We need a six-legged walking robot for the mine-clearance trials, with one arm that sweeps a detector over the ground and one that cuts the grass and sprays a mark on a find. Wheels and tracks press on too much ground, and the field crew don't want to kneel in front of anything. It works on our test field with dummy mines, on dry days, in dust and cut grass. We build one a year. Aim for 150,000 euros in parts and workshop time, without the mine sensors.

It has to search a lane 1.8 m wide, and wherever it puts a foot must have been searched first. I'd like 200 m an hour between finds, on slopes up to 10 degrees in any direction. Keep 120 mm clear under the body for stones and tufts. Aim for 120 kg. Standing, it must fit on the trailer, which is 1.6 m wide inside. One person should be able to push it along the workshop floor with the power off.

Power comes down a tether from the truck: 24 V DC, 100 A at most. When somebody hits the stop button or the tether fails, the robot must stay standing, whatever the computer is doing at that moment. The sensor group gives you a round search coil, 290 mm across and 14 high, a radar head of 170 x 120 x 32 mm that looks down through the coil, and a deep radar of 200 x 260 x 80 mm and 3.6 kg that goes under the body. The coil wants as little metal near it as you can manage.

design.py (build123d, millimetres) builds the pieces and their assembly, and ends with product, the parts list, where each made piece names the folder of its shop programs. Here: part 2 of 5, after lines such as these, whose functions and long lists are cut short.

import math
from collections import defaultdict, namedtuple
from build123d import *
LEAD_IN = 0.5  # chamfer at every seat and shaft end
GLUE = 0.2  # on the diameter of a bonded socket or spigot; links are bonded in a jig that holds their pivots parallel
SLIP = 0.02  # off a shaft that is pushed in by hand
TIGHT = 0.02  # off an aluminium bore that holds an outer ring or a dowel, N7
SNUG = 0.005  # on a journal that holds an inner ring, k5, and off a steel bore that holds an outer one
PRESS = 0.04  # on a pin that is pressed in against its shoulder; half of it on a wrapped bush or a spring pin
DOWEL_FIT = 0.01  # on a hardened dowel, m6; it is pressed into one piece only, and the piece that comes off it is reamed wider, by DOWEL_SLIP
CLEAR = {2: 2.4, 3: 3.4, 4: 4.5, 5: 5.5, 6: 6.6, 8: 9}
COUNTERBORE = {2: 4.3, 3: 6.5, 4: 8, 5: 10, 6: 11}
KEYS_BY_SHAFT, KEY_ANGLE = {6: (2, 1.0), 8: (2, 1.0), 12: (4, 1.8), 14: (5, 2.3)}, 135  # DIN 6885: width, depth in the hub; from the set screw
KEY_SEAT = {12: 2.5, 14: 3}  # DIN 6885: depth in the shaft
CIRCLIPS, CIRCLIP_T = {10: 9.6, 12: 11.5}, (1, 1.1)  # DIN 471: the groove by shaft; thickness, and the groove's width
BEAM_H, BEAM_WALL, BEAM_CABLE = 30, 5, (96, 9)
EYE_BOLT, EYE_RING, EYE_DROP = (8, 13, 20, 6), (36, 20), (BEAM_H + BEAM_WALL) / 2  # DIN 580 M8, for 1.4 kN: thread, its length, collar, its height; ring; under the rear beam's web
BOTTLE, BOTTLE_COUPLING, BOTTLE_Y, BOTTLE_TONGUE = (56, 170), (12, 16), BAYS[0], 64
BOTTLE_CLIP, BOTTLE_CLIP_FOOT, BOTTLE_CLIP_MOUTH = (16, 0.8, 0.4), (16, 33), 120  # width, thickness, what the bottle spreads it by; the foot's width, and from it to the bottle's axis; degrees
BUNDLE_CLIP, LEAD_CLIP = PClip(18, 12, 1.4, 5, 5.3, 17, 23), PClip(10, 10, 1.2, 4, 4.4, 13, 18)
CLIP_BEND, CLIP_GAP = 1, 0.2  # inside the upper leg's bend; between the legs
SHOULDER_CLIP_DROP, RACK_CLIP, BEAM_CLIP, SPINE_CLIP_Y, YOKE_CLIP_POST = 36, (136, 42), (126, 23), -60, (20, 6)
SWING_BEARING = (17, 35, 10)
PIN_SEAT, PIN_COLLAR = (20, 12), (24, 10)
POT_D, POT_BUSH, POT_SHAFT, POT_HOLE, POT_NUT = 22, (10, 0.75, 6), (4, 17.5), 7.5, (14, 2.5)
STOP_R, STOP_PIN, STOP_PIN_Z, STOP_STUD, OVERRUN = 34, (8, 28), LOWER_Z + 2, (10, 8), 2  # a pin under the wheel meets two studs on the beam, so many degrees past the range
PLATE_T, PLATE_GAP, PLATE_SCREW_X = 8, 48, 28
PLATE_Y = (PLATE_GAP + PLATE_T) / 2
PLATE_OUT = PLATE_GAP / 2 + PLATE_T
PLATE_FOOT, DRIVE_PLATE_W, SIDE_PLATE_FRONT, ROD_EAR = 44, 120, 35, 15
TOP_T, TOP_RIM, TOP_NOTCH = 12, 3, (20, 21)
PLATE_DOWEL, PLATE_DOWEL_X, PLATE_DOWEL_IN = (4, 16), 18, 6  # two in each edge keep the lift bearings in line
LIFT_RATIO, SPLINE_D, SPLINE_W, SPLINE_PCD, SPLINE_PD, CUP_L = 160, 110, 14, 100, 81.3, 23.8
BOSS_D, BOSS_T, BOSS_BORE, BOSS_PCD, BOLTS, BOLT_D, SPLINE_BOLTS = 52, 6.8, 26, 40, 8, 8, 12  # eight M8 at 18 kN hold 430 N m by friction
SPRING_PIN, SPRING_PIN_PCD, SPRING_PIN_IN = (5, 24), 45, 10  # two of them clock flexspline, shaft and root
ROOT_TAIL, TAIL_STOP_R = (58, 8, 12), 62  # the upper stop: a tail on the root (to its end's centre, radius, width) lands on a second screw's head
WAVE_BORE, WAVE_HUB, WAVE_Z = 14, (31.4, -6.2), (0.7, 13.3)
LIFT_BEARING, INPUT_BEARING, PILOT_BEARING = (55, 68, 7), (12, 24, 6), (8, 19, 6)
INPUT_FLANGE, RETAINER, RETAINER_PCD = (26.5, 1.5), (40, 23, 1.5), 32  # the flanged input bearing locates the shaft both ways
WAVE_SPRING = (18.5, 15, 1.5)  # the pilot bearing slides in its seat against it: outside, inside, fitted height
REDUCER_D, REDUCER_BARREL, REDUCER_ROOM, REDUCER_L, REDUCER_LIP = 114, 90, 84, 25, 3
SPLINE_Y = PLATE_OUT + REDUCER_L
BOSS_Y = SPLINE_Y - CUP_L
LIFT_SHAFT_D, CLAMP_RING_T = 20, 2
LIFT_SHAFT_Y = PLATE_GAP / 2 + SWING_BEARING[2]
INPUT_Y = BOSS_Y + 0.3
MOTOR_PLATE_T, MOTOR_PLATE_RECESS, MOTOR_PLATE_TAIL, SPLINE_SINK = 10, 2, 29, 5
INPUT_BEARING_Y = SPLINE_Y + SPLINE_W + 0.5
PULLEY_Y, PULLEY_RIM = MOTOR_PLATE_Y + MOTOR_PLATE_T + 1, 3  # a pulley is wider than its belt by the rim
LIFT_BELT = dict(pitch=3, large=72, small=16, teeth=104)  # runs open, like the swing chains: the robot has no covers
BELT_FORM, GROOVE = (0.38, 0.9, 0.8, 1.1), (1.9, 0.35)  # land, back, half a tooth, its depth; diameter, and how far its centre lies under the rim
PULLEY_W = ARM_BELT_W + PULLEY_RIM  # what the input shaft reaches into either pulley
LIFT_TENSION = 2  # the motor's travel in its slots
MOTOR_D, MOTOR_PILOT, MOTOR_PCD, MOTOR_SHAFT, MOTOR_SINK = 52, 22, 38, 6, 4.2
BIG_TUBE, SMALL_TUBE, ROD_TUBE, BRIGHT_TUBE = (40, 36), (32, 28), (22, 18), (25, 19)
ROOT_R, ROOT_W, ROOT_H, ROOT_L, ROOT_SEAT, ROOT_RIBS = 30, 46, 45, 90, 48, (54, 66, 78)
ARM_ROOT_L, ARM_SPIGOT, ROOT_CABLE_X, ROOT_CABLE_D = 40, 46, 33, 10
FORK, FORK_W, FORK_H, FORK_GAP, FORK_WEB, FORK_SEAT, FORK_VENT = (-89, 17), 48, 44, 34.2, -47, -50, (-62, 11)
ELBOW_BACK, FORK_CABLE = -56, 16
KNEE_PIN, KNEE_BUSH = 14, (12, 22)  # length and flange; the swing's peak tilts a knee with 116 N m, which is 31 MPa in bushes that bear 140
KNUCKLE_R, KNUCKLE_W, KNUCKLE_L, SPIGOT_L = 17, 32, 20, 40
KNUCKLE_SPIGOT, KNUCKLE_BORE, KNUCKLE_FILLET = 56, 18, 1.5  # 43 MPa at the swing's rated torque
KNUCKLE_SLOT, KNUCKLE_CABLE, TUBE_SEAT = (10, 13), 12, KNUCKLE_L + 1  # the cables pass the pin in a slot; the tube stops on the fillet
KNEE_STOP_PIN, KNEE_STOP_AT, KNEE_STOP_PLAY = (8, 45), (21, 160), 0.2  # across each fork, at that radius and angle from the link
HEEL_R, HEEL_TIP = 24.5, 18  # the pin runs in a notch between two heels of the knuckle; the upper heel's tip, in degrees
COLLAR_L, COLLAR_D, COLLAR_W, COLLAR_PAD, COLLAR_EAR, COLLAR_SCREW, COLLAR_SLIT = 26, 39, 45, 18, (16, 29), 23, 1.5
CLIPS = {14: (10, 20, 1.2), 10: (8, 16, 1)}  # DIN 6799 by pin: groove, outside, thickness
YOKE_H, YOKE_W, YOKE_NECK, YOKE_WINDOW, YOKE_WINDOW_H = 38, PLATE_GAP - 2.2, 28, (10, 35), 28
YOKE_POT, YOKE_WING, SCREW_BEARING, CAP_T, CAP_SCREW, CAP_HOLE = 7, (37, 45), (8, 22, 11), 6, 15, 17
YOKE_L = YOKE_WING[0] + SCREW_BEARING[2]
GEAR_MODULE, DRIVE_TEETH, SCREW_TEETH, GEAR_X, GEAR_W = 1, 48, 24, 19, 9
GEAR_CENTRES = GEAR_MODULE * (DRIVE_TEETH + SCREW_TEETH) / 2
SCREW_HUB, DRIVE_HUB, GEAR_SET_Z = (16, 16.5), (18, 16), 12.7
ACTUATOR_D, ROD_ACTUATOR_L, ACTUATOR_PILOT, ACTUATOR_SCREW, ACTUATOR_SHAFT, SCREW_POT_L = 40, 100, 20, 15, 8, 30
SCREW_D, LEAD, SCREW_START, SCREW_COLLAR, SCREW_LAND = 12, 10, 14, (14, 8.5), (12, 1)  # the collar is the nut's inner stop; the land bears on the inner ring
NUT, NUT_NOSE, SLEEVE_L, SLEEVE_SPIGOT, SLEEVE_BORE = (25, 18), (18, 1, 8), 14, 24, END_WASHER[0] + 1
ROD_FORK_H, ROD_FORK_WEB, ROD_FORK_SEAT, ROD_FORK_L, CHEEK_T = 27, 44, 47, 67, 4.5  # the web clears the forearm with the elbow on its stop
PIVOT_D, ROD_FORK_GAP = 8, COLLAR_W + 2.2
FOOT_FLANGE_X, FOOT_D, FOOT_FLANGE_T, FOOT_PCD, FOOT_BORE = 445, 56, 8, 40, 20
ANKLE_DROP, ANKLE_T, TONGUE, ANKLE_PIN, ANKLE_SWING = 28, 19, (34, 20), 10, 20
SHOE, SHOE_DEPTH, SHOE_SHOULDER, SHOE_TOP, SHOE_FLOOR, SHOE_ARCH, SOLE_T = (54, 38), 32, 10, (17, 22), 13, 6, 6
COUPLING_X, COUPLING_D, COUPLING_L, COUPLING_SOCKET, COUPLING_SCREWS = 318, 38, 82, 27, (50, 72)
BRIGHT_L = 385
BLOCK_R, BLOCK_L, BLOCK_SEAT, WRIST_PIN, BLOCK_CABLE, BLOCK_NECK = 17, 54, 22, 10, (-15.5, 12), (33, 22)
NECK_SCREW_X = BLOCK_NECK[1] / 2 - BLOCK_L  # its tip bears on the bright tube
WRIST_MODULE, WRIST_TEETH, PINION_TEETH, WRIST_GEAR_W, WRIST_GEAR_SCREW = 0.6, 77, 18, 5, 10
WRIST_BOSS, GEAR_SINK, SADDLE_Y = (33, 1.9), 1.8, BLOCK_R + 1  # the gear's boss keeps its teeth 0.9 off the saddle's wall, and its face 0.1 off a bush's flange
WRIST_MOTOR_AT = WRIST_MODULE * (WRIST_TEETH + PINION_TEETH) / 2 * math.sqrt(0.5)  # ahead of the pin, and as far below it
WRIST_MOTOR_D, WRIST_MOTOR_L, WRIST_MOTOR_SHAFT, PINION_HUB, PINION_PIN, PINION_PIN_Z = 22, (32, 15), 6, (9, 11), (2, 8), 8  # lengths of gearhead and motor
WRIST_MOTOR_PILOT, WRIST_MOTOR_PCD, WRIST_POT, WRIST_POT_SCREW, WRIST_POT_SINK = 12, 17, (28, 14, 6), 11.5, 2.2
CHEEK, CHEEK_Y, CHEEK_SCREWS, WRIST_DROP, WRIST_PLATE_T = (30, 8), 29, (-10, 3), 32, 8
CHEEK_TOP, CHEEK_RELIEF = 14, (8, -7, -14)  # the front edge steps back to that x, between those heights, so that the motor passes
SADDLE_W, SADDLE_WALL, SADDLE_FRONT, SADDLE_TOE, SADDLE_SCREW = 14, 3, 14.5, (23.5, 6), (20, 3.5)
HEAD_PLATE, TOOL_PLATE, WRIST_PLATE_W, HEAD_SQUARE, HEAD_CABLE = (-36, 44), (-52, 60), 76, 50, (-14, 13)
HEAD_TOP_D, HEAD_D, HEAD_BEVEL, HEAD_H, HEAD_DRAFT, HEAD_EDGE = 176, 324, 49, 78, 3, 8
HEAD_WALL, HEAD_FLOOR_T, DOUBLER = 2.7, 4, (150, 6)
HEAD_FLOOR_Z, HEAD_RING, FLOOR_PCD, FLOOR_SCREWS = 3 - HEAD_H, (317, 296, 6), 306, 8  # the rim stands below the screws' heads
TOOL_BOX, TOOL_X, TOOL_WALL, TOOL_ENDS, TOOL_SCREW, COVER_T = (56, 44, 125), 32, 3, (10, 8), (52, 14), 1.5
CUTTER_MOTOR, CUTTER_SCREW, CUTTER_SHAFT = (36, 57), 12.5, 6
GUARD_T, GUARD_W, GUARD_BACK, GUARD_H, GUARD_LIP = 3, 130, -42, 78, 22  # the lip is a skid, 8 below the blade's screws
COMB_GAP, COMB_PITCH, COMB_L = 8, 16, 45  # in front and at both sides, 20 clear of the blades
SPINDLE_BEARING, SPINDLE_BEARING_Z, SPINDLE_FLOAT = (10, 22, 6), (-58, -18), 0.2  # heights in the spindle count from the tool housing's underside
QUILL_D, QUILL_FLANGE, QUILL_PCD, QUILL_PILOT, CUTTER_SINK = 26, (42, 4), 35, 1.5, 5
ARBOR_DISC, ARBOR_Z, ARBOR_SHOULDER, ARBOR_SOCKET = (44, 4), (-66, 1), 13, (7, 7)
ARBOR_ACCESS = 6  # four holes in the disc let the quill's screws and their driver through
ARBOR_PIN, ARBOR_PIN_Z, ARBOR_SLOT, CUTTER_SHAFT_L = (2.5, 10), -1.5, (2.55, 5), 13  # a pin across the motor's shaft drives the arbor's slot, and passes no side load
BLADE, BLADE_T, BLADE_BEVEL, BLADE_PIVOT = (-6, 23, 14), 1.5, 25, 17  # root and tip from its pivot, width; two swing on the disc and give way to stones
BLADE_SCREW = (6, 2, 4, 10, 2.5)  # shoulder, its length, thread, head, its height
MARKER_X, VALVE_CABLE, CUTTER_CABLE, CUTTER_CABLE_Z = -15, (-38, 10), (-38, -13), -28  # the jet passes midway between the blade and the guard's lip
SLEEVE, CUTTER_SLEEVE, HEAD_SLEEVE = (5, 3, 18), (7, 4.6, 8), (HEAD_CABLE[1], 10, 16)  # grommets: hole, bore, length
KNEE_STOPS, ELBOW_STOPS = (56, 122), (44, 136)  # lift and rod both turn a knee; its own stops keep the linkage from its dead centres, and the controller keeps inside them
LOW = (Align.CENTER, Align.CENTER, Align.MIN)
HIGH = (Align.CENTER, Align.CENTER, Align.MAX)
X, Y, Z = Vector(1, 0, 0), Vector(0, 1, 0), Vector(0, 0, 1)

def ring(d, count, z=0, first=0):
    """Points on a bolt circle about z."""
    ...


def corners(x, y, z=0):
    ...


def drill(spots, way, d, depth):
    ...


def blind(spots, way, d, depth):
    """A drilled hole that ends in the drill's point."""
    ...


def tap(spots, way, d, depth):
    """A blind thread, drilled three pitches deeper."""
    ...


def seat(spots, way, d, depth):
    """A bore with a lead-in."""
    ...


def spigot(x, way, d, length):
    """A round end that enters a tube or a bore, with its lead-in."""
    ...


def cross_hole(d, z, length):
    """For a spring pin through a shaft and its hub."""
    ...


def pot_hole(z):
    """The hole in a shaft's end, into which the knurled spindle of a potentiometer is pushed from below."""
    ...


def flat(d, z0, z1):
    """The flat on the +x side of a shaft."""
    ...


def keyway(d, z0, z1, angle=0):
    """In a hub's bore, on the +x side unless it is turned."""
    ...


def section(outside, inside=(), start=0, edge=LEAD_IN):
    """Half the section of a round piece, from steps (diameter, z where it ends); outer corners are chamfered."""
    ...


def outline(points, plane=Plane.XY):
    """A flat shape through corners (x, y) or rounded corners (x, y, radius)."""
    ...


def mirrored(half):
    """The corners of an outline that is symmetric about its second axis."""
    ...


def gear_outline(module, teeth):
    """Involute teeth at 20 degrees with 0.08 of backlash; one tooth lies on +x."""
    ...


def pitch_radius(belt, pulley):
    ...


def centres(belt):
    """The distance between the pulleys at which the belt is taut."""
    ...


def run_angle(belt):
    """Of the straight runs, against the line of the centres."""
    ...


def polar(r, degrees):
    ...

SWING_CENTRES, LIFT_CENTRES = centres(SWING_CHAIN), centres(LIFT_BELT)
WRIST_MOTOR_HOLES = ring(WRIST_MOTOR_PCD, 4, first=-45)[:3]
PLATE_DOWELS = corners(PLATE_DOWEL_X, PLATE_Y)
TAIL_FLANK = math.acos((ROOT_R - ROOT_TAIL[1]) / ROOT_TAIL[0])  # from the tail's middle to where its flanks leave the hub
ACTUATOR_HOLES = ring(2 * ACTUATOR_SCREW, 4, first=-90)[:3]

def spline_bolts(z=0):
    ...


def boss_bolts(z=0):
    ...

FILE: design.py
def make_top_plate():
    """Notched at the front, where an arm's tube rises."""
    half = [(-PLATE_FOOT, PLATE_OUT + TOP_RIM, 4), (SIDE_PLATE_FRONT, PLATE_OUT + TOP_RIM, 2), (SIDE_PLATE_FRONT, TOP_NOTCH[1]), (*TOP_NOTCH, 4.5)]
    with BuildPart() as plate:
        extrude(outline(half + [(p[0], -p[1], *p[2:]) for p in half[::-1]]), amount=TOP_T, dir=Z)
        seat([(0, 0, TOP_T)], -Z, PIN_SEAT[0], TOP_T)
        drill(corners(PLATE_SCREW_X, PLATE_Y), Z, CLEAR[5], TOP_T)
        drill(PLATE_DOWELS, Z, PLATE_DOWEL[0] - TIGHT, TOP_T)
    return plate.part


def make_reducer_housing():
    """z = 0 seats on the drive plate; the barrel holds the lift bearing, the lip centres the circular spline."""
    end, bearing = REDUCER_L + REDUCER_LIP, LIFT_BEARING[2] - PLATE_T
    with BuildPart() as housing:
        revolve(section([(REDUCER_BARREL - SLIP, 0), (REDUCER_D, end)],
                        [(LIFT_BEARING[1] - TIGHT, bearing), (LIFT_BEARING[1] - 5, 0.5), (REDUCER_ROOM, REDUCER_L), (SPLINE_D, end)], start=-PLATE_T), Axis.Z)
        drill(spline_bolts(), Z, CLEAR[5], REDUCER_L)
    return housing.part


def make_motor_plate():
    """Closes the reducer and carries the lift motor, which lies toward +x. z = 0 is the inner face."""
    with BuildPart() as plate:
        slant = math.acos((REDUCER_D / 2 - MOTOR_PLATE_TAIL) / LIFT_CENTRES)
        touch = [(x + r * math.cos(slant), r * math.sin(slant)) for x, r in ((0, REDUCER_D / 2), (LIFT_CENTRES, MOTOR_PLATE_TAIL))]
        with BuildSketch():
            Circle(REDUCER_D / 2)
            with Locations((LIFT_CENTRES, 0)):
                Circle(MOTOR_PLATE_TAIL)
            Polygon(*[(x, -y) for x, y in touch], *touch[::-1], align=None)
        extrude(amount=MOTOR_PLATE_T)
        drill([(0, 0, 0)], Z, SPLINE_D + 0.05, MOTOR_PLATE_RECESS)
        floor = MOTOR_PLATE_T - RETAINER[2]
        drill([(0, 0, floor)], Z, RETAINER[0] + 0.5, RETAINER[2])
        drill([(0, 0, floor)], -Z, INPUT_FLANGE[0] + 0.5, INPUT_FLANGE[1])
        seat([(0, 0, floor - INPUT_FLANGE[1])], -Z, INPUT_BEARING[1] - TIGHT, floor)
        drill(ring(RETAINER_PCD, 3), Z, 3, floor)
        drill(spline_bolts(), Z, CLEAR[5], MOTOR_PLATE_T)
        drill(spline_bolts(MOTOR_PLATE_T), -Z, COUNTERBORE[5], SPLINE_SINK)
        seat([(LIFT_CENTRES, 0, 0)], Z, MOTOR_PILOT + LIFT_TENSION, MOTOR_PLATE_T)
        for width, depth in ((CLEAR[4], MOTOR_PLATE_T), (COUNTERBORE[4], MOTOR_SINK)):  # the screws lie clear of the belt
            with BuildSketch(Plane.XY.offset(MOTOR_PLATE_T)):
                with Locations(*[(LIFT_CENTRES + x, y) for x, y, _ in ring(MOTOR_PCD, 4)]):
                    SlotCenterToCenter(LIFT_TENSION, width)
            extrude(amount=-depth, mode=Mode.SUBTRACT)
    return plate.part


def make_bearing_retainer():
    """Holds down the outer ring of the input bearing."""
    outside, inside, t = RETAINER
    with BuildPart() as retainer:
        Cylinder(outside / 2, t, align=LOW)
        drill([(0, 0, 0)], Z, inside, t)
        drill(ring(RETAINER_PCD, 3), Z, CLEAR[3], t)
    return retainer.part


def make_lift_shaft():
    """From the journal in the side plate, through the limb's root, to the pilot in the flexspline."""
    flange, boss = LIFT_SHAFT_Y + PLATE_GAP / 2, LIFT_SHAFT_Y + BOSS_Y
    bottom = LIFT_SHAFT_Y + INPUT_Y
    end = bottom + PILOT_BEARING[2]
    with BuildPart() as shaft:
        revolve(section([(SWING_BEARING[0] + SNUG, SWING_BEARING[2]), (LIFT_SHAFT_D - SLIP, flange), (LIFT_BEARING[0] + SNUG, flange + LIFT_BEARING[2] + 0.5), (BOSS_D, boss), (BOSS_BORE - SLIP, end)],
                        [(0, bottom - WAVE_SPRING[2]), (PILOT_BEARING[1] + SLIP, end)]), Axis.Z)
        drill(boss_bolts(flange), Z, CLEAR[BOLT_D], boss - flange)
        drill(ring(SPRING_PIN_PCD, 2, flange), Z, SPRING_PIN[0], boss - flange)
        pot_hole(0)
    return shaft.part


def make_clamp_ring():
    with BuildPart() as clamp:
        Cylinder(BOSS_D / 2, CLAMP_RING_T, align=LOW)
        drill([(0, 0, 0)], Z, BOSS_BORE + 1, CLAMP_RING_T)
        drill(boss_bolts(), Z, CLEAR[BOLT_D], CLAMP_RING_T)
    return clamp.part


INPUT_COLLAR, INPUT_JOURNAL, INPUT_END = SPLINE_Y + WAVE_HUB[1] - INPUT_Y, INPUT_BEARING_Y - INPUT_Y, PULLEY_Y + PULLEY_W - INPUT_Y
INPUT_FLATS = [(WAVE_BORE, INPUT_COLLAR + 1, INPUT_COLLAR + 7), (INPUT_BEARING[0], INPUT_END - PULLEY_W + 1, INPUT_END)]
INPUT_KEYS = [(WAVE_BORE, 16, (INPUT_COLLAR + INPUT_JOURNAL) / 2), (INPUT_BEARING[0], 10, INPUT_END - PULLEY_W / 2)]  # shaft, length, middle
INPUT_GROOVE = INPUT_JOURNAL + INPUT_BEARING[2]


def circlip_groove(d, z):
    revolve(section([(d + 2, z + CIRCLIP_T[1])], [(CIRCLIPS[d], z + CIRCLIP_T[1])], start=z, edge=0), Axis.Z, mode=Mode.SUBTRACT)


def make_input_shaft():
    """Keys on +y drive the pulley and the wave generator; the set screws on the flats only keep them from sliding."""
    with BuildPart() as shaft:
        revolve(section([(PILOT_BEARING[0] + SNUG, PILOT_BEARING[2]), (11, INPUT_COLLAR - 2), (18, INPUT_COLLAR), (WAVE_BORE, INPUT_JOURNAL),
                         (INPUT_BEARING[0] + SNUG, INPUT_END)], edge=0.3), Axis.Z)
        circlip_groove(INPUT_BEARING[0], INPUT_GROOVE)
        for d, z0, z1 in INPUT_FLATS:
            flat(d, z0, z1)
        for d, length, middle in INPUT_KEYS:
            with BuildSketch(Plane((0, d / 2 - KEY_SEAT[d], middle), x_dir=Z, z_dir=Y)):
                SlotOverall(length, KEYS_BY_SHAFT[d][0])
            extrude(amount=d / 2, mode=Mode.SUBTRACT)
    return shaft.part


# Links

def root_profile(length):
    """Side view of a root: round about the lift axis, square toward the tube."""
    with BuildSketch(Plane.XZ) as side:
        Circle(ROOT_R)
        Rectangle(length, ROOT_H, align=(Align.MIN, Align.CENTER))
        fillet([v for v in side.vertices() if 0 < v.X < ROOT_R - 1], 12)
    return side.sketch


def root_tail():
    """Behind the hub, on the side of the drive plate."""
    length, r, width = ROOT_TAIL
    touch = [(x - radius * math.cos(TAIL_FLANK), radius * math.sin(TAIL_FLANK)) for x, radius in ((0, ROOT_R), (-length, r))]
    with BuildSketch(Plane.XZ.offset(ROOT_W / 2)) as tail:
        Polygon(*touch, *[(x, -z) for x, z in touch[::-1]], align=None)
        with Locations((-length, 0)):
            Circle(r)
    extrude(tail.sketch, amount=width, dir=Y)


def root_holes():
    """The lift shaft enters from -y, where a land bears on the inner ring of the lift bearing."""
    with Locations(Plane((0, -ROOT_W / 2, 0), z_dir=-Y)):
        Cylinder(ROOT_R - 1, (PLATE_GAP - ROOT_W) / 2, align=LOW)
    seat([(0, -PLATE_GAP / 2, 0)], Y, LIFT_SHAFT_D, PLATE_GAP)
    tap([(x, -PLATE_GAP / 2, z) for x, z, _ in boss_bolts()], Y, BOLT_D, 19)
    blind([(x, -PLATE_GAP / 2, 0) for x, _, _ in ring(SPRING_PIN_PCD, 2)], Y, SPRING_PIN[0], SPRING_PIN_IN)
    drill([(ROOT_CABLE_X, 0, ROOT_R)], -Z, ROOT_CABLE_D, 2 * ROOT_R)


def make_thigh_root():
    with BuildPart() as root:
        extrude(root_profile(ROOT_L), amount=ROOT_W / 2, both=True)
        root_tail()
        root_holes()
        seat([(ROOT_L, 0, 0)], -X, BIG_TUBE[0] + GLUE, ROOT_L - ROOT_SEAT)
        blind([(ROOT_L, 0, 0)], -X, 25, ROOT_L - ROOT_CABLE_X + 3)
        with Locations(*[(x, s * ROOT_W / 2, 0) for x in ROOT_RIBS for s in (-1, 1)]):
            Box(4, 2, ROOT_H, mode=Mode.SUBTRACT)
    return root.part


def make_arm_root():
    end = ARM_ROOT_L + ARM_SPIGOT
    with BuildPart() as root:
        extrude(root_profile(ARM_ROOT_L), amount=ROOT_W / 2, both=True)
        root_tail()
        spigot((ARM_ROOT_L, 0, 0), X, BIG_TUBE[1] - GLUE, ARM_SPIGOT)
        root_holes()
        blind([(end, 0, 0)], -X, 25, end - ROOT_CABLE_X + 3)
    return root.part


def fork_cheeks(back, nose, radius):
    """The block of a fork, whose pin is the origin, with its gap, the cable way in its web and the holes for the stop pin."""
    extrude(outline([(back, -FORK_H / 2), (nose, -FORK_H / 2, radius), (nose, FORK_H / 2, radius), (back, FORK_H / 2)], Plane.XZ), amount=FORK_W / 2, both=True)
    extrude(outline([(FORK_WEB, -FORK_GAP / 2, 6.5), (nose, -FORK_GAP / 2), (nose, FORK_GAP / 2), (FORK_WEB, FORK_GAP / 2, 6.5)]), amount=FORK_H, both=True, mode=Mode.SUBTRACT)
    drill([(back, 0, 0)], X, FORK_CABLE, -back)
    seat([(0, -FORK_W / 2, 0)], Y, KNEE_PIN, FORK_W)
    x, z, _ = polar(*KNEE_STOP_AT)
    seat([(x, -FORK_W / 2, z)], Y, KNEE_STOP_PIN[0] - TIGHT, FORK_W)


def make_knee_fork():
    """Ends a thigh. Glue is injected through the small holes."""
    with BuildPart() as fork:
        fork_cheeks(*FORK, 8)
        seat([(FORK[0], 0, 0)], X, BIG_TUBE[0] + GLUE, FORK_SEAT - FORK[0])
        drill([(FORK_VENT[0], -FORK_W / 2, s * FORK_VENT[1]) for s in (-1, 1)], Y, 4, FORK_W)
    return fork.part


def make_elbow_fork():
    """Ends an upper arm, with a spigot inside its tube."""
    with BuildPart() as fork:
        fork_cheeks(ELBOW_BACK, FORK[1], 17)
        spigot((ELBOW_BACK, 0, 0), -X, BIG_TUBE[1] - GLUE, SPIGOT_L)
        drill([(ELBOW_BACK - SPIGOT_L, 0, 0)], X, 28, SPIGOT_L)
    return fork.part


def make_knuckle(stops=KNEE_STOPS):
    """Heads a shank: two lugs for the bushes, each with the stop pin's notch, a cable slot between them, and a spigot for the tube."""
    end, d, (slot, floor) = KNUCKLE_L + KNUCKLE_SPIGOT, SMALL_TUBE[1] - GLUE, KNUCKLE_SLOT
    (r, pin), play = KNEE_STOP_AT, math.degrees(KNEE_STOP_PLAY / KNEE_STOP_AT[0])
    first, last = pin + 180 - stops[1] + play, pin + 180 - stops[0] - play
    heels = [polar(KNUCKLE_R, first - HEEL_TIP - math.degrees(math.acos(KNUCKLE_R / HEEL_R))), *[polar(HEEL_R, a) for a in (first - HEEL_TIP, first, last)]]
    with BuildPart() as knuckle:
        with BuildSketch(Plane.XZ):
            Circle(KNUCKLE_R)
            Rectangle(KNUCKLE_L, 2 * KNUCKLE_R, align=(Align.MIN, Align.CENTER))
            Polygon(*[p[:2] for p in heels], (KNUCKLE_L, -KNUCKLE_R), (0, 0), align=None)
            SlotArc(Edge.make_circle(r, start_angle=first, end_angle=last), KNEE_STOP_PIN[0] + 2 * KNEE_STOP_PLAY, mode=Mode.SUBTRACT)
        extrude(amount=KNUCKLE_W / 2, both=True)
        spigot((KNUCKLE_L, 0, 0), X, d, KNUCKLE_SPIGOT)
        fillet([e for e in knuckle.edges().filter_by(GeomType.CIRCLE) if abs(e.arc_center.X - KNUCKLE_L) < 0.01], KNUCKLE_FILLET)
        for s in (-1, 1):
            seat([(0, s * KNUCKLE_W / 2, 0)], -s * Y, KNEE_PIN + 2, KNUCKLE_W / 2)
        blind([(end, 0, 0)], -X, KNUCKLE_BORE, end - floor + 2)
        extrude(outline([(floor, -slot / 2, 4.2), (floor, slot / 2, 4.2), (-HEEL_R, slot / 2), (-HEEL_R, -slot / 2)]), amount=HEEL_R, both=True, mode=Mode.SUBTRACT)
    return knuckle.part


def make_elbow_knuckle():
    """Heads a forearm; its notch is longer."""
    return make_knuckle(ELBOW_STOPS)


def make_collar():
    """Clamps on the tube along x; the push rod pivots on its two pads."""
    ear_w, ear_l = COLLAR_EAR
    with BuildPart() as collar:
        with BuildSketch(Plane.YZ) as shape:
            Circle(COLLAR_D / 2)
            Rectangle(COLLAR_W, COLLAR_PAD)
            Rectangle(ear_w, ear_l, align=(Align.CENTER, Align.MAX))
            fillet([v for v in shape.vertices() if abs(Vector(v).length - COLLAR_D / 2) < 0.01], 4.2)
        extrude(amount=COLLAR_L / 2, both=True)
        seat([(COLLAR_L / 2, 0, 0)], -X, SMALL_TUBE[0], COLLAR_L)
        Box(COLLAR_L, COLLAR_SLIT, ear_l, align=HIGH, mode=Mode.SUBTRACT)
        drill([(0, -COLLAR_W / 2, 0)], Y, 6, COLLAR_W)
        drill([(0, -COLLAR_D / 2, -COLLAR_SCREW)], Y, CLEAR[4], COLLAR_D / 2)
        drill([(0, 0, -COLLAR_SCREW)], Y, 4, COLLAR_D / 2)
    return collar.part


def make_pin(d, grip, length=None):
    """A headed pin; z = 0 is under the head, and the E-clip sits just past the grip."""
    groove, _, t = CLIPS[d]
    with BuildPart() as pin:
        revolve(section([(d + 4, 0), (d - SLIP, grip + 0.1), (groove, grip + t + 0.2), (d - SLIP, length or grip + t + 2)], start=-2, edge=0), Axis.Z)
        ends = pin.edges().filter_by(GeomType.CIRCLE).sort_by(Axis.Z)
        chamfer([ends[0], ends[-1]], LEAD_IN)
    return pin.part


WRIST_HEAD_Y = CHEEK_Y + CHEEK[1] / 2 + 1  # the pin's head bears on the end of a bush, and its E-clip on the far side of the block
WRIST_GRIP, WRIST_PIN_L = WRIST_HEAD_Y + BLOCK_R, 2 * WRIST_HEAD_Y + 1


def make_knee_pin():
    return make_pin(KNEE_PIN, FORK_W)


def make_ankle_pin():
    return make_pin(ANKLE_PIN, SHOE[1])


def make_wrist_pin():
    return make_pin(WRIST_PIN, WRIST_GRIP, WRIST_PIN_L)

# Push rod

def make_yoke():
    """Pivots in the shoulder; holds the screw's bearing, its potentiometer and, on the wing, the actuator."""
    r, wing = YOKE_H / 2, GEAR_CENTRES + ACTUATOR_D / 2
    with BuildPart() as yoke:
        with BuildSketch(Plane.XZ):
            Circle(r)
            Rectangle(YOKE_L, YOKE_H, align=(Align.MIN, Align.CENTER))
        extrude(amount=wing, both=True)
        extrude(outline([(-r, -YOKE_W / 2), (YOKE_WINDOW[0], -YOKE_W / 2), (YOKE_WINDOW[0], -YOKE_NECK / 2, 4.2), (YOKE_L, -YOKE_NECK / 2), (YOKE_L, YOKE_NECK / 2),
                         (YOKE_WING[1], YOKE_NECK / 2), (YOKE_WING[1], wing), (YOKE_WING[0], wing), (YOKE_WING[0], YOKE_NECK / 2, 4.2),
                         (YOKE_WINDOW[0], YOKE_NECK / 2, 4.2), (YOKE_WINDOW[0], YOKE_W / 2), (-r, YOKE_W / 2)]), amount=r, both=True, mode=Mode.INTERSECT)
        with BuildSketch(Plane.XZ):
            with Locations((sum(YOKE_WINDOW) / 2, 0)):
                RectangleRounded(YOKE_WINDOW[1] - YOKE_WINDOW[0], YOKE_WINDOW_H, 4.2)
        extrude(amount=wing, both=True, mode=Mode.SUBTRACT)
        drill([(YOKE_POT, 0, 0)], -X, POT_D + 2, r + YOKE_POT)
        drill([(YOKE_POT, 0, 0)], X, POT_BUSH[0] + 0.1, YOKE_WINDOW[0] - YOKE_POT)
        drill([(0, -YOKE_W / 2, 0)], Y, 6, YOKE_W)
        seat([(YOKE_L, 0, 0)], -X, SCREW_BEARING[1] - TIGHT, SCREW_BEARING[2])
        drill([(YOKE_L, 0, 0)], -X, CAP_HOLE + 1, YOKE_L - YOKE_WINDOW[1])
        tap([(YOKE_L, 0, s * CAP_SCREW) for s in (-1, 1)], -X, 4, 7.5)
        drill([(YOKE_WING[1], GEAR_CENTRES, 0)], -X, ACTUATOR_PILOT, YOKE_WING[1] - YOKE_WINDOW[1])
        drill([(YOKE_WING[1], GEAR_CENTRES + y, z) for y, z, _ in ACTUATOR_HOLES], -X, CLEAR[4], YOKE_WING[1] - YOKE_WING[0])
        tap([(sum(YOKE_WING) / 2, wing, LEAD_CLIP.reach)], -Y, LEAD_CLIP.screw, YOKE_CLIP_POST[1] + 1.5)
    return yoke.part


def make_yoke_cap():
    with BuildPart() as cap:
        with BuildSketch():
            RectangleRounded(YOKE_H, YOKE_NECK, 3)
        extrude(amount=CAP_T)
        drill([(0, 0, 0)], Z, CAP_HOLE, CAP_T)
        drill([(s * CAP_SCREW, 0, 0) for s in (-1, 1)], Z, CLEAR[4], CAP_T)
    return cap.part


def make_screw_gear():
    """Its nose bears on the inner ring of the screw's bearing."""
    with BuildPart() as gear:
        extrude(gear_outline(GEAR_MODULE, SCREW_TEETH), amount=GEAR_W)
        Cylinder(SCREW_HUB[0] / 2, SCREW_HUB[1], align=LOW)
        Cylinder(SCREW_LAND[0] / 2, YOKE_WING[0] - GEAR_X, align=LOW)
        drill([(0, 0, 0)], Z, SCREW_BEARING[0], YOKE_WING[0])
        drill([(0, 0, GEAR_SET_Z)], X, 4, SCREW_HUB[0] / 2)
    return gear.part


def make_drive_gear():
    """The holes in its web let the actuator's screws through."""
    with BuildPart() as gear:
        extrude(gear_outline(GEAR_MODULE, DRIVE_TEETH), amount=GEAR_W)
        Cylinder(DRIVE_HUB[0] / 2, DRIVE_HUB[1], align=LOW)
        drill([(0, 0, 0)], Z, ACTUATOR_SHAFT, DRIVE_HUB[1])
        drill(ring(2 * ACTUATOR_SCREW, 4), Z, COUNTERBORE[4], GEAR_W)
        keyway(ACTUATOR_SHAFT, 0, DRIVE_HUB[1])
        drill([(0, 0, GEAR_SET_Z)], X.rotate(Axis.Z, KEY_ANGLE), 4, DRIVE_HUB[0] / 2)
    return gear.part


def make_nut_sleeve():
    """Takes the threaded nose of the ball nut, and is bonded into the rod's tube."""
    end = SLEEVE_L + SLEEVE_SPIGOT
    with BuildPart() as sleeve:
        revolve(section([(NUT[0], SLEEVE_L), (ROD_TUBE[1] - GLUE, end)]), Axis.Z)
        drill([(0, 0, 0)], Z, SLEEVE_BORE, end)
        blind([(0, 0, 0)], Z, NUT_NOSE[0] - NUT_NOSE[1], NUT_NOSE[2] + 3.5)
        drill([(0, 0, 0)], Z, NUT_NOSE[0], NUT_NOSE[2] + 1.5)
    return sleeve.part


def make_rod_fork():
    """Straddles the collar; its pivot is the origin."""
    r, inner = ROD_FORK_H / 2, ROD_FORK_GAP / 2
    half = [(r, inner), (r, inner + CHEEK_T), (-ROD_FORK_WEB + 2, inner + CHEEK_T, 10), (-ROD_FORK_WEB - 12, r, 6), (-ROD_FORK_L, r)]
    with BuildPart() as fork:
        extrude(outline([(-ROD_FORK_WEB, inner, 12), *half, *[(p[0], -p[1], *p[2:]) for p in half[::-1]], (-ROD_FORK_WEB, -inner, 12)]), amount=r, both=True)
        with BuildSketch(Plane.XZ):
            Circle(r)
            Rectangle(ROD_FORK_L, ROD_FORK_H, align=(Align.MAX, Align.CENTER))
        extrude(amount=COLLAR_W, both=True, mode=Mode.INTERSECT)
        seat([(-ROD_FORK_L, 0, 0)], X, ROD_TUBE[0] + GLUE, ROD_FORK_L - ROD_FORK_SEAT)
        drill([(-ROD_FORK_L, 0, 0)], X, SLEEVE_BORE + 1, ROD_FORK_L)  # the screw's tip passes when the rod is short
        drill([(0, -COLLAR_W, 0)], Y, PIVOT_D + 2, 2 * COLLAR_W)
    return fork.part


# Foot

def make_foot_flange():
    """z = 0 lies on the force sensor; the cable leaves by the hole toward +x."""
    end = FOOT_FLANGE_T + SPIGOT_L
    with BuildPart() as flange:
        revolve(section([(FOOT_D, FOOT_FLANGE_T), (SMALL_TUBE[1] - GLUE, end)], [(FOOT_BORE, end)]), Axis.Z)
        drill(ring(FOOT_PCD, 4, first=45), Z, CLEAR[4], FOOT_FLANGE_T)
        drill([(0, 0, FOOT_FLANGE_T / 2)], X, SLEEVE[0], FOOT_D)
    return flange.part


def make_ankle():
    """A disc under the sensor, with a tongue whose two slopes land flat on the shoe's floor; the ankle pin is the origin."""
    top, half, slope = ANKLE_DROP + ANKLE_T, TONGUE[0] / 2, math.radians(ANKLE_SWING)
    apex = -SHOE_FLOOR / math.cos(slope)
    heel = apex + half * math.tan(slope)
    with BuildPart() as ankle:
        with Locations((0, 0, ANKLE_DROP)):
            Cylinder(FOOT_D / 2, ANKLE_T, align=LOW)
        extrude(outline([(0, apex, 20), *mirrored([(half, heel), (half, ANKLE_DROP)])], Plane.XZ), amount=TONGUE[1] / 2, both=True)
        seat([(0, 0, top)], -Z, FOOT_BORE, 2)
        drill(ring(FOOT_PCD, 4, top, 45), -Z, CLEAR[4], ANKLE_T)
        drill(ring(FOOT_PCD, 4, ANKLE_DROP, 45), Z, COUNTERBORE[4], ANKLE_T - FOOT_FLANGE_T)
        seat([(0, -TONGUE[1] / 2, 0)], Y, ANKLE_PIN + 2, TONGUE[1])
    return ankle.part


def make_shoe():
    """Rocks on the ankle's tongue."""
    with BuildPart() as shoe:
        extrude(outline(mirrored([(SHOE[0] / 2, -SHOE_DEPTH), (SHOE[0] / 2, SHOE_SHOULDER), (SHOE_TOP[0], SHOE_SHOULDER, 4.2), SHOE_TOP]), Plane.XZ), amount=SHOE[1] / 2, both=True)
        with Locations((0, 0, -SHOE_FLOOR)):
            Box(SHOE[0], TONGUE[1] + 0.4, 2 * SHOE_DEPTH, align=LOW, mode=Mode.SUBTRACT)
        drill([(0, -SHOE[1] / 2, -SHOE_DEPTH)], Y, 2 * SHOE_ARCH, SHOE[1])
        seat([(0, -SHOE[1] / 2, 0)], Y, ANKLE_PIN, SHOE[1])
    return shoe.part


def make_sole():
    with BuildPart() as sole:
        with BuildSketch():
            RectangleRounded(*SHOE, 3)
        extrude(amount=SOLE_T)
    return sole.part


# Forearm, wrist, head and tool

def make_coupling():
    """Bonded on the carbon tube; two set screws hold the bright tube at the length chosen."""
    with BuildPart() as coupling:
        revolve(section([(COUPLING_D, COUPLING_L / 2 - 1), (COUPLING_D - 1.5, COUPLING_L / 2 + 1), (COUPLING_D, COUPLING_L)],
                        [(SMALL_TUBE[0] + GLUE, COUPLING_SOCKET), (BRIGHT_TUBE[0] + 0.1, COUPLING_L)], edge=0), Axis.Z)
        ends = coupling.edges().filter_by(GeomType.CIRCLE).group_by(Axis.Z)
        chamfer(ends[0] + ends[-1], LEAD_IN)
        drill([(0, 0, z) for z in COUPLING_SCREWS], X, 5, COUPLING_D)
    return coupling.part


def make_tube(size, length):
    with BuildPart() as tube:
        Cylinder(size[0] / 2, length, align=LOW)
        Cylinder(size[1] / 2, length, align=LOW, mode=Mode.SUBTRACT)
    return tube.part


def make_lower_forearm():
    return make_tube(BRIGHT_TUBE, BRIGHT_L)


def make_wrist_block():
    """Ends the forearm; the wrist pin is the origin, and a thumb screw on top locks it."""
    with BuildPart() as block:
        with BuildSketch(Plane.XZ):
            Circle(BLOCK_R)
            Rectangle(BLOCK_L - BLOCK_NECK[1], 2 * BLOCK_R, align=(Align.MAX, Align.CENTER))
        extrude(amount=BLOCK_R, both=True)
        spigot((BLOCK_NECK[1] - BLOCK_L, 0, 0), -X, *BLOCK_NECK)
        seat([(-BLOCK_L, 0, 0)], X, BRIGHT_TUBE[0] + GLUE, BLOCK_L - BLOCK_SEAT)
        blind([(-BLOCK_L, 0, 0)], X, 14, BLOCK_L + BLOCK_CABLE[0] + 5)
        drill([(BLOCK_CABLE[0], 0, 0)], -Z, BLOCK_CABLE[1], BLOCK_R)
        seat([(0, BLOCK_R, 0)], -Y, WRIST_PIN, 2 * BLOCK_R)
        drill([(0, 0, 0)], Z, 6, BLOCK_R)
        drill([(NECK_SCREW_X, 0, 0)], Z, 4, BLOCK_R)
        tap([(-WRIST_GEAR_SCREW, BLOCK_R, s * WRIST_GEAR_SCREW) for s in (-1, 1)], -Y, 3, 6.5)
    return block.part


def make_wrist_gear():
    """Its boss, under z = 0, stands on the wrist block."""
    d, h = WRIST_BOSS
    spots = [(-WRIST_GEAR_SCREW, s * WRIST_GEAR_SCREW, WRIST_GEAR_W) for s in (-1, 1)]
    with BuildPart() as gear:
        extrude(gear_outline(WRIST_MODULE, WRIST_TEETH), amount=WRIST_GEAR_W)
        Cylinder(d / 2, h, align=HIGH)
        drill([(0, 0, -h)], Z, WRIST_PIN, h + WRIST_GEAR_W)
        drill(spots, -Z, CLEAR[3], h + WRIST_GEAR_W)
        drill(spots, -Z, COUNTERBORE[3], GEAR_SINK)
    return gear.part


def make_wrist_pinion():
    """Its teeth are case-hardened: the rated torque presses them with 770 MPa."""
    with BuildPart() as pinion:
        extrude(gear_outline(WRIST_MODULE, PINION_TEETH), amount=WRIST_GEAR_W)
        Cylinder(PINION_HUB[0] / 2, PINION_HUB[1], align=LOW)
        drill([(0, 0, 0)], Z, WRIST_MOTOR_SHAFT, PINION_HUB[1])
        cross_hole(PINION_PIN[0], PINION_PIN_Z, PINION_HUB[0])
    return pinion.part


def make_wrist_cheek():
    (w, t), (front, high, low) = CHEEK, CHEEK_RELIEF
    with BuildPart() as cheek:
        extrude(outline([(front, -WRIST_DROP), (front, low, 6.5), (w / 2, high, 4), *mirrored([(w / 2, CHEEK_TOP, 10)]), (-w / 2, -WRIST_DROP)], Plane.XZ), amount=t / 2, both=True)
        drill([(0, -t / 2, 0)], Y, WRIST_PIN + 2, t)
        for d, depth in ((CLEAR[2], t), (COUNTERBORE[2], WRIST_POT_SINK)):
            drill([(s * WRIST_POT_SCREW, -t / 2, 0) for s in (-1, 1)], Y, d, depth)
        tap([(x, 0, -WRIST_DROP) for x in CHEEK_SCREWS], Z, 4, 10)
    return cheek.part


def make_motor_saddle():
    """The wrist motor, whose axis is y, is screwed to its wall; the wall's outer face is y = 0."""
    r, floor, (toe, toe_h) = WRIST_MOTOR_D / 2, WRIST_MOTOR_AT - WRIST_DROP, SADDLE_TOE
    with BuildPart() as saddle:
        extrude(outline([(-r, floor), (toe, floor), (toe, floor + toe_h), (SADDLE_FRONT, floor + toe_h, 2.1), (SADDLE_FRONT, r, 1.5), (-r, r, r)], Plane.XZ), amount=SADDLE_W, dir=-Y)
        with Locations((SADDLE_FRONT - SADDLE_WALL, -SADDLE_WALL, 0)):
            Box(4 * r, SADDLE_W, 4 * r, align=(Align.MAX, Align.MAX, Align.CENTER), mode=Mode.SUBTRACT)
        seat([(0, -SADDLE_WALL, 0)], Y, WRIST_MOTOR_PILOT, SADDLE_WALL)
        drill([(x, 0, -y) for x, y, _ in WRIST_MOTOR_HOLES], -Y, CLEAR[2], SADDLE_WALL)
        drill([(SADDLE_SCREW[0], s * SADDLE_SCREW[1] - SADDLE_W / 2, floor) for s in (-1, 1)], Z, CLEAR[3], toe_h)
    return saddle.part


SADDLE_SPOTS = [(WRIST_MOTOR_AT + SADDLE_SCREW[0], SADDLE_Y - SADDLE_W / 2 + s * SADDLE_SCREW[1], 0) for s in (-1, 1)]
CHEEK_SPOTS = [(x, s * CHEEK_Y, 0) for x in CHEEK_SCREWS for s in (-1, 1)]


def make_wrist_plate(span, tool):
    """The floor of the wrist bracket; z = 0 is its underside."""
    with BuildPart() as plate:
        with BuildSketch():
            with Locations((sum(span) / 2, 0)):
                RectangleRounded(span[1] - span[0], WRIST_PLATE_W, 3)
        extrude(amount=WRIST_PLATE_T)
        drill(CHEEK_SPOTS, Z, CLEAR[4], WRIST_PLATE_T)
        drill(CHEEK_SPOTS, Z, COUNTERBORE[4], MOTOR_SINK)
        drill(SADDLE_SPOTS, Z, 3, WRIST_PLATE_T)
        if tool:
            drill([(TOOL_SCREW[0], s * TOOL_SCREW[1], 0) for s in (-1, 1)], Z, CLEAR[4], WRIST_PLATE_T)
            drill([(MARKER_X, 0, 0)], Z, POT_BUSH[0], WRIST_PLATE_T)
            drill([(*VALVE_CABLE, 0)], Z, SLEEVE[0], WRIST_PLATE_T)
            drill([(*CUTTER_CABLE, 0)], Z, CUTTER_SLEEVE[0], WRIST_PLATE_T)
        else:
            drill(corners(HEAD_SQUARE / 2, HEAD_SQUARE / 2), Z, 5, WRIST_PLATE_T)
            drill([(HEAD_CABLE[0], 0, 0)], Z, HEAD_CABLE[1], WRIST_PLATE_T)
    return plate.part


def make_head_plate():
    return make_wrist_plate(HEAD_PLATE, tool=False)


def make_tool_plate():
    return make_wrist_plate(TOOL_PLATE, tool=True)


def head_form(wall, bottom=HEAD_H):
    """Half the section of the head's shape, shrunk by a wall; its top is z = 0."""
    draft = math.radians(HEAD_DRAFT)
    shoulder = HEAD_D / 2 - (HEAD_H - HEAD_BEVEL) * math.tan(draft)
    bevel = math.atan2(HEAD_BEVEL, shoulder - HEAD_TOP_D / 2)
    top = (HEAD_TOP_D / 2 - wall * math.tan(bevel / 2), -wall)
    knee = Vector(shoulder, -HEAD_BEVEL) - Vector(math.sin(bevel) + math.cos(draft), math.cos(bevel) + math.sin(draft)) * (wall / (1 + math.sin(bevel + draft)))
    rim = (knee.X + (bottom + knee.Y) * math.tan(draft), -bottom)
    return outline([(0, -bottom), rim, (knee.X, knee.Y, HEAD_EDGE - wall), (*top, HEAD_EDGE - wall), (0, -wall)], Plane.XZ)


def head_holes(z, depth):
    drill(corners(HEAD_SQUARE / 2, HEAD_SQUARE / 2, z), -Z, CLEAR[5], depth)
    drill([(HEAD_CABLE[0], 0, z)], -Z, HEAD_CABLE[1], depth)


def make_head_shell():
    with BuildPart() as shell:
        revolve(head_form(0) - head_form(HEAD_WALL), Axis.Z)
        head_holes(0, HEAD_WALL)
    return shell.part


def make_head_doubler():
    with BuildPart() as doubler:
        Cylinder(DOUBLER[0] / 2, DOUBLER[1], align=LOW)
        head_holes(DOUBLER[1], DOUBLER[1])
    return doubler.part


def make_head_ring():
    """The ledge in the shell's rim, to which the floor is screwed."""
    outside, inside, t = HEAD_RING
    with BuildPart() as ledge:
        Cylinder(outside / 2, t, align=LOW)
        drill([(0, 0, 0)], Z, inside, t)
        drill(ring(FLOOR_PCD, FLOOR_SCREWS), Z, 4, t)
    return ledge.part


def make_head_floor():
    with BuildPart() as floor:
        Cylinder(HEAD_RING[0] / 2, HEAD_FLOOR_T, align=LOW)
        drill(ring(FLOOR_PCD, FLOOR_SCREWS), Z, CLEAR[4], HEAD_FLOOR_T)
    return floor.part


COVER_SPOTS = [(0, -TOOL_ENDS[0] / 2), (0, TOOL_ENDS[1] / 2 - TOOL_BOX[2])]


def make_tool_housing():
    """Hangs from z = 0 and holds the cutter's motor upright; open toward +y."""
    w, depth, h = TOOL_BOX
    top, bottom = TOOL_ENDS
    with BuildPart() as housing:
        Box(w, depth, h, align=HIGH)
        with BuildSketch(Plane.XZ.offset(-depth / 2)):
            with Locations((0, (bottom - top - h) / 2)):
                RectangleRounded(w - 2 * TOOL_WALL, h - top - bottom, 6.5)
        extrude(amount=depth - TOOL_WALL, mode=Mode.SUBTRACT)
        drill([(TOOL_SCREW[0] - TOOL_X, s * TOOL_SCREW[1], 0) for s in (-1, 1)], -Z, 4, top + 3)
        drill([(-w / 2, CUTTER_CABLE[1], CUTTER_CABLE_Z)], X, CUTTER_SLEEVE[0], TOOL_WALL)
        drill([(0, 0, -h)], Z, 13, bottom)
        seat([(0, 0, -h)], Z, QUILL_D, QUILL_PILOT + 0.5)
        drill(ring(2 * CUTTER_SCREW, 2, -h), Z, CLEAR[3], bottom)
        drill(ring(2 * CUTTER_SCREW, 2, -h), Z, COUNTERBORE[3], CUTTER_SINK)
        drill(ring(QUILL_PCD, 4, -h, 45), Z, 3, bottom)
        tap([(x, depth / 2, z) for x, z in COVER_SPOTS], -Y, 3, 6)
    return housing.part


def make_tool_cover():
    with BuildPart() as cover:
        with Locations((0, -TOOL_BOX[2] / 2)):
            Box(TOOL_BOX[0], TOOL_BOX[2], COVER_T, align=LOW)
        drill([(*p, 0) for p in COVER_SPOTS], Z, CLEAR[3], COVER_T)
    return cover.part


GUARD_HOLES = [(TOOL_X, 0, QUILL_D + 0.4), *[(TOOL_X + x, y, CLEAR[3]) for x, y, _ in ring(QUILL_PCD, 4, first=45)], (MARKER_X, 0, 8)]


def make_cutter_guard():
    """Folded round the blades, with a comb in front and at both sides; z = 0 lies under the tool housing."""
    side, back, t, h = GUARD_W / 2, GUARD_BACK, GUARD_T, GUARD_H
    front, tip = TOOL_X + side, t - h  # the tines end level with the lip's upper face
    with BuildPart() as guard:
        extrude(outline([(front, tip), (front, 0, 2 * t), (back, 0, 2 * t), (back, -h, 2 * t), (back + GUARD_LIP, -h), (back + GUARD_LIP, tip), (back + t, tip, t), (back + t, -t, t),
                         (front - t, -t, t), (front - t, tip)], Plane.XZ), amount=side - 2 * t, both=True)
        extrude(outline(mirrored([(side - t, -t, t), (side - t, tip), (side, tip), (side, 0, 2 * t)]), Plane.YZ.offset(back + 2 * t)), amount=front - back - 4 * t, dir=X)
        with BuildSketch(Plane.XZ):
            with Locations(*[(TOOL_X + k * COMB_PITCH, tip) for k in range(-2, 4)]):
                SlotOverall(2 * COMB_L, COMB_GAP, 90)
        extrude(amount=GUARD_W, both=True, mode=Mode.SUBTRACT)
        with BuildSketch(Plane.YZ.offset(front - 2 * t)):
            with Locations(*[(k * COMB_PITCH, tip) for k in range(-3, 4)]):
                SlotOverall(2 * COMB_L, COMB_GAP, 90)
        extrude(amount=3 * t, mode=Mode.SUBTRACT)
        for x, y, d in GUARD_HOLES:
            drill([(x, y, 0)], -Z, d, t)
    return guard.part


def make_cutter_quill():
    """Carries the arbor's two small bearings in light press fits. Its flange clamps the guard, through which its pilot reaches the tool housing."""
    (_, outside, width), (low, high), (flange, t) = SPINDLE_BEARING, SPINDLE_BEARING_Z, QUILL_FLANGE
    with BuildPart() as quill:
        revolve(section([(QUILL_D, -GUARD_T - t), (flange, -GUARD_T), (QUILL_D - SLIP, QUILL_PILOT)],
                        [(outside - TIGHT / 2, low + width), (outside - 3, high), (outside - TIGHT / 2, QUILL_PILOT)], start=low), Axis.Z)
        drill(ring(QUILL_PCD, 4, -GUARD_T, 45), -Z, CLEAR[3], t)
    return quill.part


ARBOR_GROOVE = SPINDLE_BEARING_Z[1] + SPINDLE_BEARING[2] + SPINDLE_FLOAT


def make_cutter_arbor():
    """Tight in the lower bearing and sliding in the upper one; the blades hang under its disc."""
    (d, _, width), low, (bottom, top) = SPINDLE_BEARING, SPINDLE_BEARING_Z[0], ARBOR_Z
    with BuildPart() as arbor:
        revolve(section([(ARBOR_DISC[0], bottom + ARBOR_DISC[1]), (ARBOR_SHOULDER, low), (d + SNUG, low + width), (d - SLIP / 2, top)], start=bottom, edge=0.3), Axis.Z)
        circlip_groove(d, ARBOR_GROOVE)
        blind([(0, 0, top)], -Z, *ARBOR_SOCKET)
        with Locations((0, 0, top)):
            Box(2 * d, *ARBOR_SLOT, align=HIGH, mode=Mode.SUBTRACT)
        drill(ring(2 * BLADE_PIVOT, 2, bottom), Z, BLADE_SCREW[2], ARBOR_DISC[1])
        drill(ring(QUILL_PCD, 4, bottom, 45), Z, ARBOR_ACCESS, ARBOR_DISC[1])
    return arbor.part


def blade_blank():
    """The pivot is the origin."""
    root, tip, w = BLADE
    extrude(outline([(root, -w / 2, 3), (tip, -w / 2), (tip, w / 2), (root, w / 2, 3)]), amount=BLADE_T, dir=Z)
    drill([(0, 0, 0)], Z, BLADE_SCREW[0] + 0.2, BLADE_T)


def make_cutter_blade():
    """Both long edges are bevelled."""
    _, tip, w = BLADE
    run = BLADE_T / math.tan(math.radians(BLADE_BEVEL))
    with BuildPart() as blade:
        blade_blank()
        for s in (-1, 1):
            extrude(outline([(s * w / 2, 0), (s * w / 2, BLADE_T), (s * (w / 2 - run), BLADE_T)], Plane.YZ), amount=tip, both=True, mode=Mode.SUBTRACT)
    return blade.part


# Bought parts

def hex_socket(z, across, depth):
    with BuildSketch(Plane.XY.offset(z)) as socket:
        RegularPolygon(across / 2, 6, major_radius=False)
    extrude(socket.sketch, amount=-depth, mode=Mode.SUBTRACT)


def make_cap_screw(d, length):
    head, key = {2: (3.8, 1.5), 3: (5.5, 2.5), 4: (7, 3), 5: (8.5, 4), 6: (10, 5), 8: (13, 6)}[d]
    with BuildPart() as screw:
        Cylinder(d / 2, length, align=HIGH)
        Cylinder(head / 2, d, align=LOW)
        hex_socket(d, key, 0.55 * d)
    return screw.part


def make_button_screw(d, length):
    with BuildPart() as screw:
        Cylinder(d / 2, length, align=HIGH)
        Cone(0.95 * d, 0.55 * d, 0.55 * d, align=LOW)
        hex_socket(0.55 * d, {3: 2, 4: 2.5, 5: 3}[d], 0.3 * d)
    return screw.part


def make_set_screw(d, length):
    with BuildPart() as screw:
        Cylinder(d / 2, length, align=HIGH)
        hex_socket(0, d / 2, 0.4 * d)
    return screw.part


def make_shoulder_screw(shoulder, thread, head):
    """z = 0 is the shoulder that seats on the work."""
    with BuildPart() as screw:
        revolve(section([(6, 0), (PIVOT_D - 0.03, shoulder), (13, shoulder + head)], start=-thread, edge=0), Axis.Z)
        hex_socket(shoulder + head, 4, 0.6 * head)
    return screw.part


def make_blade_screw():
    """z = 0 is the shoulder that seats on the disc."""
    d, length, thread_d, head, h = BLADE_SCREW
    with BuildPart() as screw:
        revolve(section([(thread_d, 0), (d - 0.03, length), (head, length + h)], start=-ARBOR_DISC[1], edge=0), Axis.Z)
        hex_socket(length + h, 3, 0.8 * h)
    return screw.part


def make_eye_bolt():
    (d, length, collar, h), (outside, inside) = EYE_BOLT, EYE_RING
    with BuildPart() as bolt:
        Cylinder(d / 2, length, align=HIGH)
        revolve(outline([(0, 0), (collar / 2, 0), (collar / 2, h / 2), (d / 4, h), (0, h)], Plane.XZ), Axis.Z)
        with Locations(Location((0, 0, outside / 2), (90, 0, 0))):
            Torus((outside + inside) / 4, (outside - inside) / 4)
    return bolt.part


def make_thumb_screw():
    """z = 0 is its tip."""
    with BuildPart() as screw:
        revolve(section([(6, 13), (20, 17)], [(0, 16), (14, 17)], edge=0.3), Axis.Z)
        with Locations((0, 0, 14.5)):
            Box(20, 1.6, 3, align=LOW, mode=Mode.SUBTRACT)
    return screw.part


def make_nut(d, across, h):
    with BuildPart() as nut:
        with BuildSketch():
            RegularPolygon(across / 2, 6, major_radius=False)
            Circle(d / 2, mode=Mode.SUBTRACT)
        extrude(amount=h)
    return nut.part


def make_e_clip(pin):
    groove, outside, t = CLIPS[pin]
    with BuildPart() as clip:
        with BuildSketch():
            Circle(outside / 2)
            Circle(groove / 2, mode=Mode.SUBTRACT)
            Rectangle(outside, 0.84 * groove, align=(Align.MIN, Align.CENTER), mode=Mode.SUBTRACT)
        extrude(amount=t)
    return clip.part


def make_circlip(d):
    """Without the holes for the pliers"""
    r = CIRCLIPS[d] / 2
    with BuildPart() as clip:
        with BuildSketch():
            Circle(r + 1.8)
            Rectangle(r + 2.5, r + 3, align=(Align.MIN, Align.CENTER))
            Circle(r, mode=Mode.SUBTRACT)
            Rectangle(2 * r, 3, align=(Align.MIN, Align.CENTER), mode=Mode.SUBTRACT)
        extrude(amount=CIRCLIP_T[0])
    return clip.part


def make_key(d, length, _):
    """Form A; it lies along x on z = 0."""
    width = KEYS_BY_SHAFT[d][0]
    with BuildPart() as key:
        with BuildSketch():
            SlotOverall(length, width)
        extrude(amount=width)
    return key.part


def make_p_clip(clip):
    """Lies on z = 0; the bundle runs along y above x = 0, and the screw is at +x."""
    r, b = clip.d / 2 + clip.t / 2, CLIP_BEND + clip.t / 2  # to the middle of the band: the loop, the upper leg's bend
    loop_z, leg_z = r + clip.t / 2, 1.5 * clip.t + CLIP_GAP
    fall = math.asin((loop_z - leg_z - b) / (r + b))
    bend_x, degrees = (r + b) * math.cos(fall), math.degrees(fall)
    with BuildPart() as band:
        with BuildLine(Plane.XZ) as path:
            Line((clip.end, clip.t / 2), (0, clip.t / 2))
            CenterArc((0, loop_z), r, -90, -270 - degrees)
            CenterArc((bend_x, leg_z + b), b, 180 - degrees, 90 + degrees)
            Line((bend_x, leg_z), (clip.end, leg_z))
        with BuildSketch(Plane(origin=(clip.end, 0, clip.t / 2), x_dir=(0, 1, 0), z_dir=(-1, 0, 0))):
            Rectangle(clip.width, clip.t)
        sweep(path=path.line)
        with Locations((clip.reach, 0)):
            Cylinder(clip.hole / 2, 10, mode=Mode.SUBTRACT)
        fillet(band.edges().filter_by(Axis.Z).group_by(Axis.X)[-1], 0.4 * clip.width)
    return band.part


def make_bottle_clip():
    """Its foot lies on z = 0; the bottle stands along y, and is pushed in between the rolled ends."""
    (width, t, spread), (foot, middle) = BOTTLE_CLIP, BOTTLE_CLIP_FOOT
    r = (BOTTLE[0] - spread) / 2
    ends = [(x, middle + z) for x, z, _ in (polar(r + 1.5, 90 + s * BOTTLE_CLIP_MOUTH / 2) for s in (-1, 1))]
    with BuildPart() as clip:
        with BuildSketch(Plane.XZ):
            with Locations((0, middle)):
                Circle(r + t)
            Rectangle(foot, middle, align=(Align.CENTER, Align.MIN))
            with Locations((0, t)):
                Rectangle(foot - 2 * t, middle, align=(Align.CENTER, Align.MIN), mode=Mode.SUBTRACT)
            with Locations((0, ends[0][1])):
                Rectangle(4 * r, r, align=(Align.CENTER, Align.MIN), mode=Mode.SUBTRACT)
            with Locations(*ends):
                Circle(1.6)
                Circle(1.6 - t, mode=Mode.SUBTRACT)
            with Locations((0, middle)):
                Circle(r, mode=Mode.SUBTRACT)
        extrude(amount=width / 2, both=True)
        drill([(0, 0, 0)], Z, CLEAR[4], t)
    return clip.part


def make_dowel(d, length):
    """z = 0 is the end that is driven."""
    with BuildPart() as dowel:
        revolve(section([(d + DOWEL_FIT, 0)], start=-length), Axis.Z)
    return dowel.part


def make_stop_stud():
    d, h = STOP_STUD
    with BuildPart() as stud:
        revolve(section([(6, 0), (d, h)], start=-BEAM_WALL, edge=0.3), Axis.Z)
        hex_socket(h, 4, 4)
    return stud.part


def make_spring_pin(d, length):
    """As it sits; z = 0 is the end that is driven."""
    with BuildPart() as pin:
        revolve(section([(d + PRESS / 2, 0)], [(0.6 * d, 0)], start=-length, edge=0), Axis.Z)
        Box(d, 0.4, length, align=(Align.MIN, Align.CENTER, Align.MAX), mode=Mode.SUBTRACT)
    return pin.part


def make_standoff(d, across, length, stud):
    """The stud points down from z = 0; the far end is tapped."""
    with BuildPart() as standoff:
        with BuildSketch():
            RegularPolygon(across / 2, 6, major_radius=False)
        extrude(amount=length)
        Cylinder(d / 2, stud, align=HIGH)
        drill([(0, 0, length)], -Z, d, 2.4 * d)
    return standoff.part


def ball_track(bore, outside):
    """Diameters of an inner ring's shoulders and of the groove between them."""
    return bore + 0.32 * (outside - bore), bore + 0.2 * (outside - bore)


def make_inner_ring(bore, outside, width):
    shoulder, groove = ball_track(bore, outside)
    with BuildPart() as race:
        revolve(section([(shoulder, width / 3), (groove, 2 * width / 3), (shoulder, width)], [(bore, width)], edge=0.3), Axis.Z)
    return race.part


def make_outer_ring(bore, outside, width, flange=None):
    """With its balls, drawn as one ring in the groove, and its seals, which stand back from the faces."""
    seal, balls = [d + 0.1 for d in ball_track(bore, outside)]
    rim = outside - 0.3 * (outside - bore)
    steps = [(outside, width - flange[1]), (flange[0], width)] if flange else [(outside, width)]
    with BuildPart() as race:
        revolve(section(steps, [(rim, 0.3), (seal, width / 3 + 0.04), (balls, 2 * width / 3 - 0.04), (seal, width - 0.3), (rim, width)], edge=0), Axis.Z)
    return race.part


def make_bush(bore, length, flange):
    """Wrapped dry bush with its lead-in; the flange lies on z = 0."""
    with BuildPart() as bush:
        revolve(section([(bore + 2 + PRESS / 2, 0), (flange, 1)], [(bore, 1)], start=1 - length, edge=0.3), Axis.Z)
    return bush.part


def make_grommet(hole, wall):
    """z = 0 lies on the wall."""
    with BuildPart() as grommet:
        revolve(section([(hole + 2, -wall), (hole, 0), (hole + 4, 1.5)], [(hole - 4, 1.5)], start=-wall - 1.5, edge=0), Axis.Z)
    return grommet.part


def make_sleeve(hole, bore, length):
    """A long grommet, a little larger than its hole; the head lies on z = 0."""
    with BuildPart() as sleeve:
        revolve(section([(hole + 0.2, 0), (hole + 2, 1)], [(bore, 1)], start=-length, edge=0), Axis.Z)
    return sleeve.part


def on_loop(belt, s, h):
    """A point of a belt or chain round the large wheel at the origin and the small one on +x: s along the pitch line from the far side of the large wheel, h outside it."""
    r1, r2, c, a, length = pitch_radius(belt, "large"), pitch_radius(belt, "small"), centres(belt), run_angle(belt), belt["pitch"] * belt["teeth"]
    s, wrap = s % length, r1 * (math.pi / 2 + a)
    side, s = (1, s) if s <= length / 2 else (-1, length - s)
    if s <= wrap:
        return -(r1 + h) * math.cos(s / r1), side * (r1 + h) * math.sin(s / r1)
    if s <= wrap + c * math.cos(a):
        return (r1 + h) * math.sin(a) + (s - wrap) * math.cos(a), side * ((r1 + h) * math.cos(a) - (s - wrap) * math.sin(a))
    return c + (r2 + h) * math.cos((length / 2 - s) / r2), side * (r2 + h) * math.sin((length / 2 - s) / r2)


def loop_face(belt, h):
    """All that lies inside a line h outside the pitch line."""
    wrap = pitch_radius(belt, "large") * (math.pi / 2 + run_angle(belt))
    run = wrap + centres(belt) * math.cos(run_angle(belt))
    a, b, c, d, e, f = [on_loop(belt, s, h) for s in (-wrap, 0, wrap, run, belt["pitch"] * belt["teeth"] / 2, -run)]
    return Face(Wire([Edge.make_three_point_arc(a, b, c), Edge.make_line(c, d), Edge.make_three_point_arc(d, e, f), Edge.make_line(f, a)]))


def make_belt(width):
    (land, back, half, depth), pitch, inside = BELT_FORM, LIFT_BELT["pitch"], []
    for s in (k * pitch for k in range(LIFT_BELT["teeth"])):
        a, b, c, d = [on_loop(LIFT_BELT, s + along, -land - deep) for along, deep in ((-half, 0), (0, depth), (half, 0), (pitch - half, 0))]
        inside += [Edge.make_three_point_arc(a, b, c), Edge.make_line(c, d)]
    with BuildPart() as loop:
        with BuildSketch():
            add(loop_face(LIFT_BELT, back))
            add(Face(Wire(inside)), mode=Mode.SUBTRACT)
        extrude(amount=width / 2, both=True)
    return loop.part
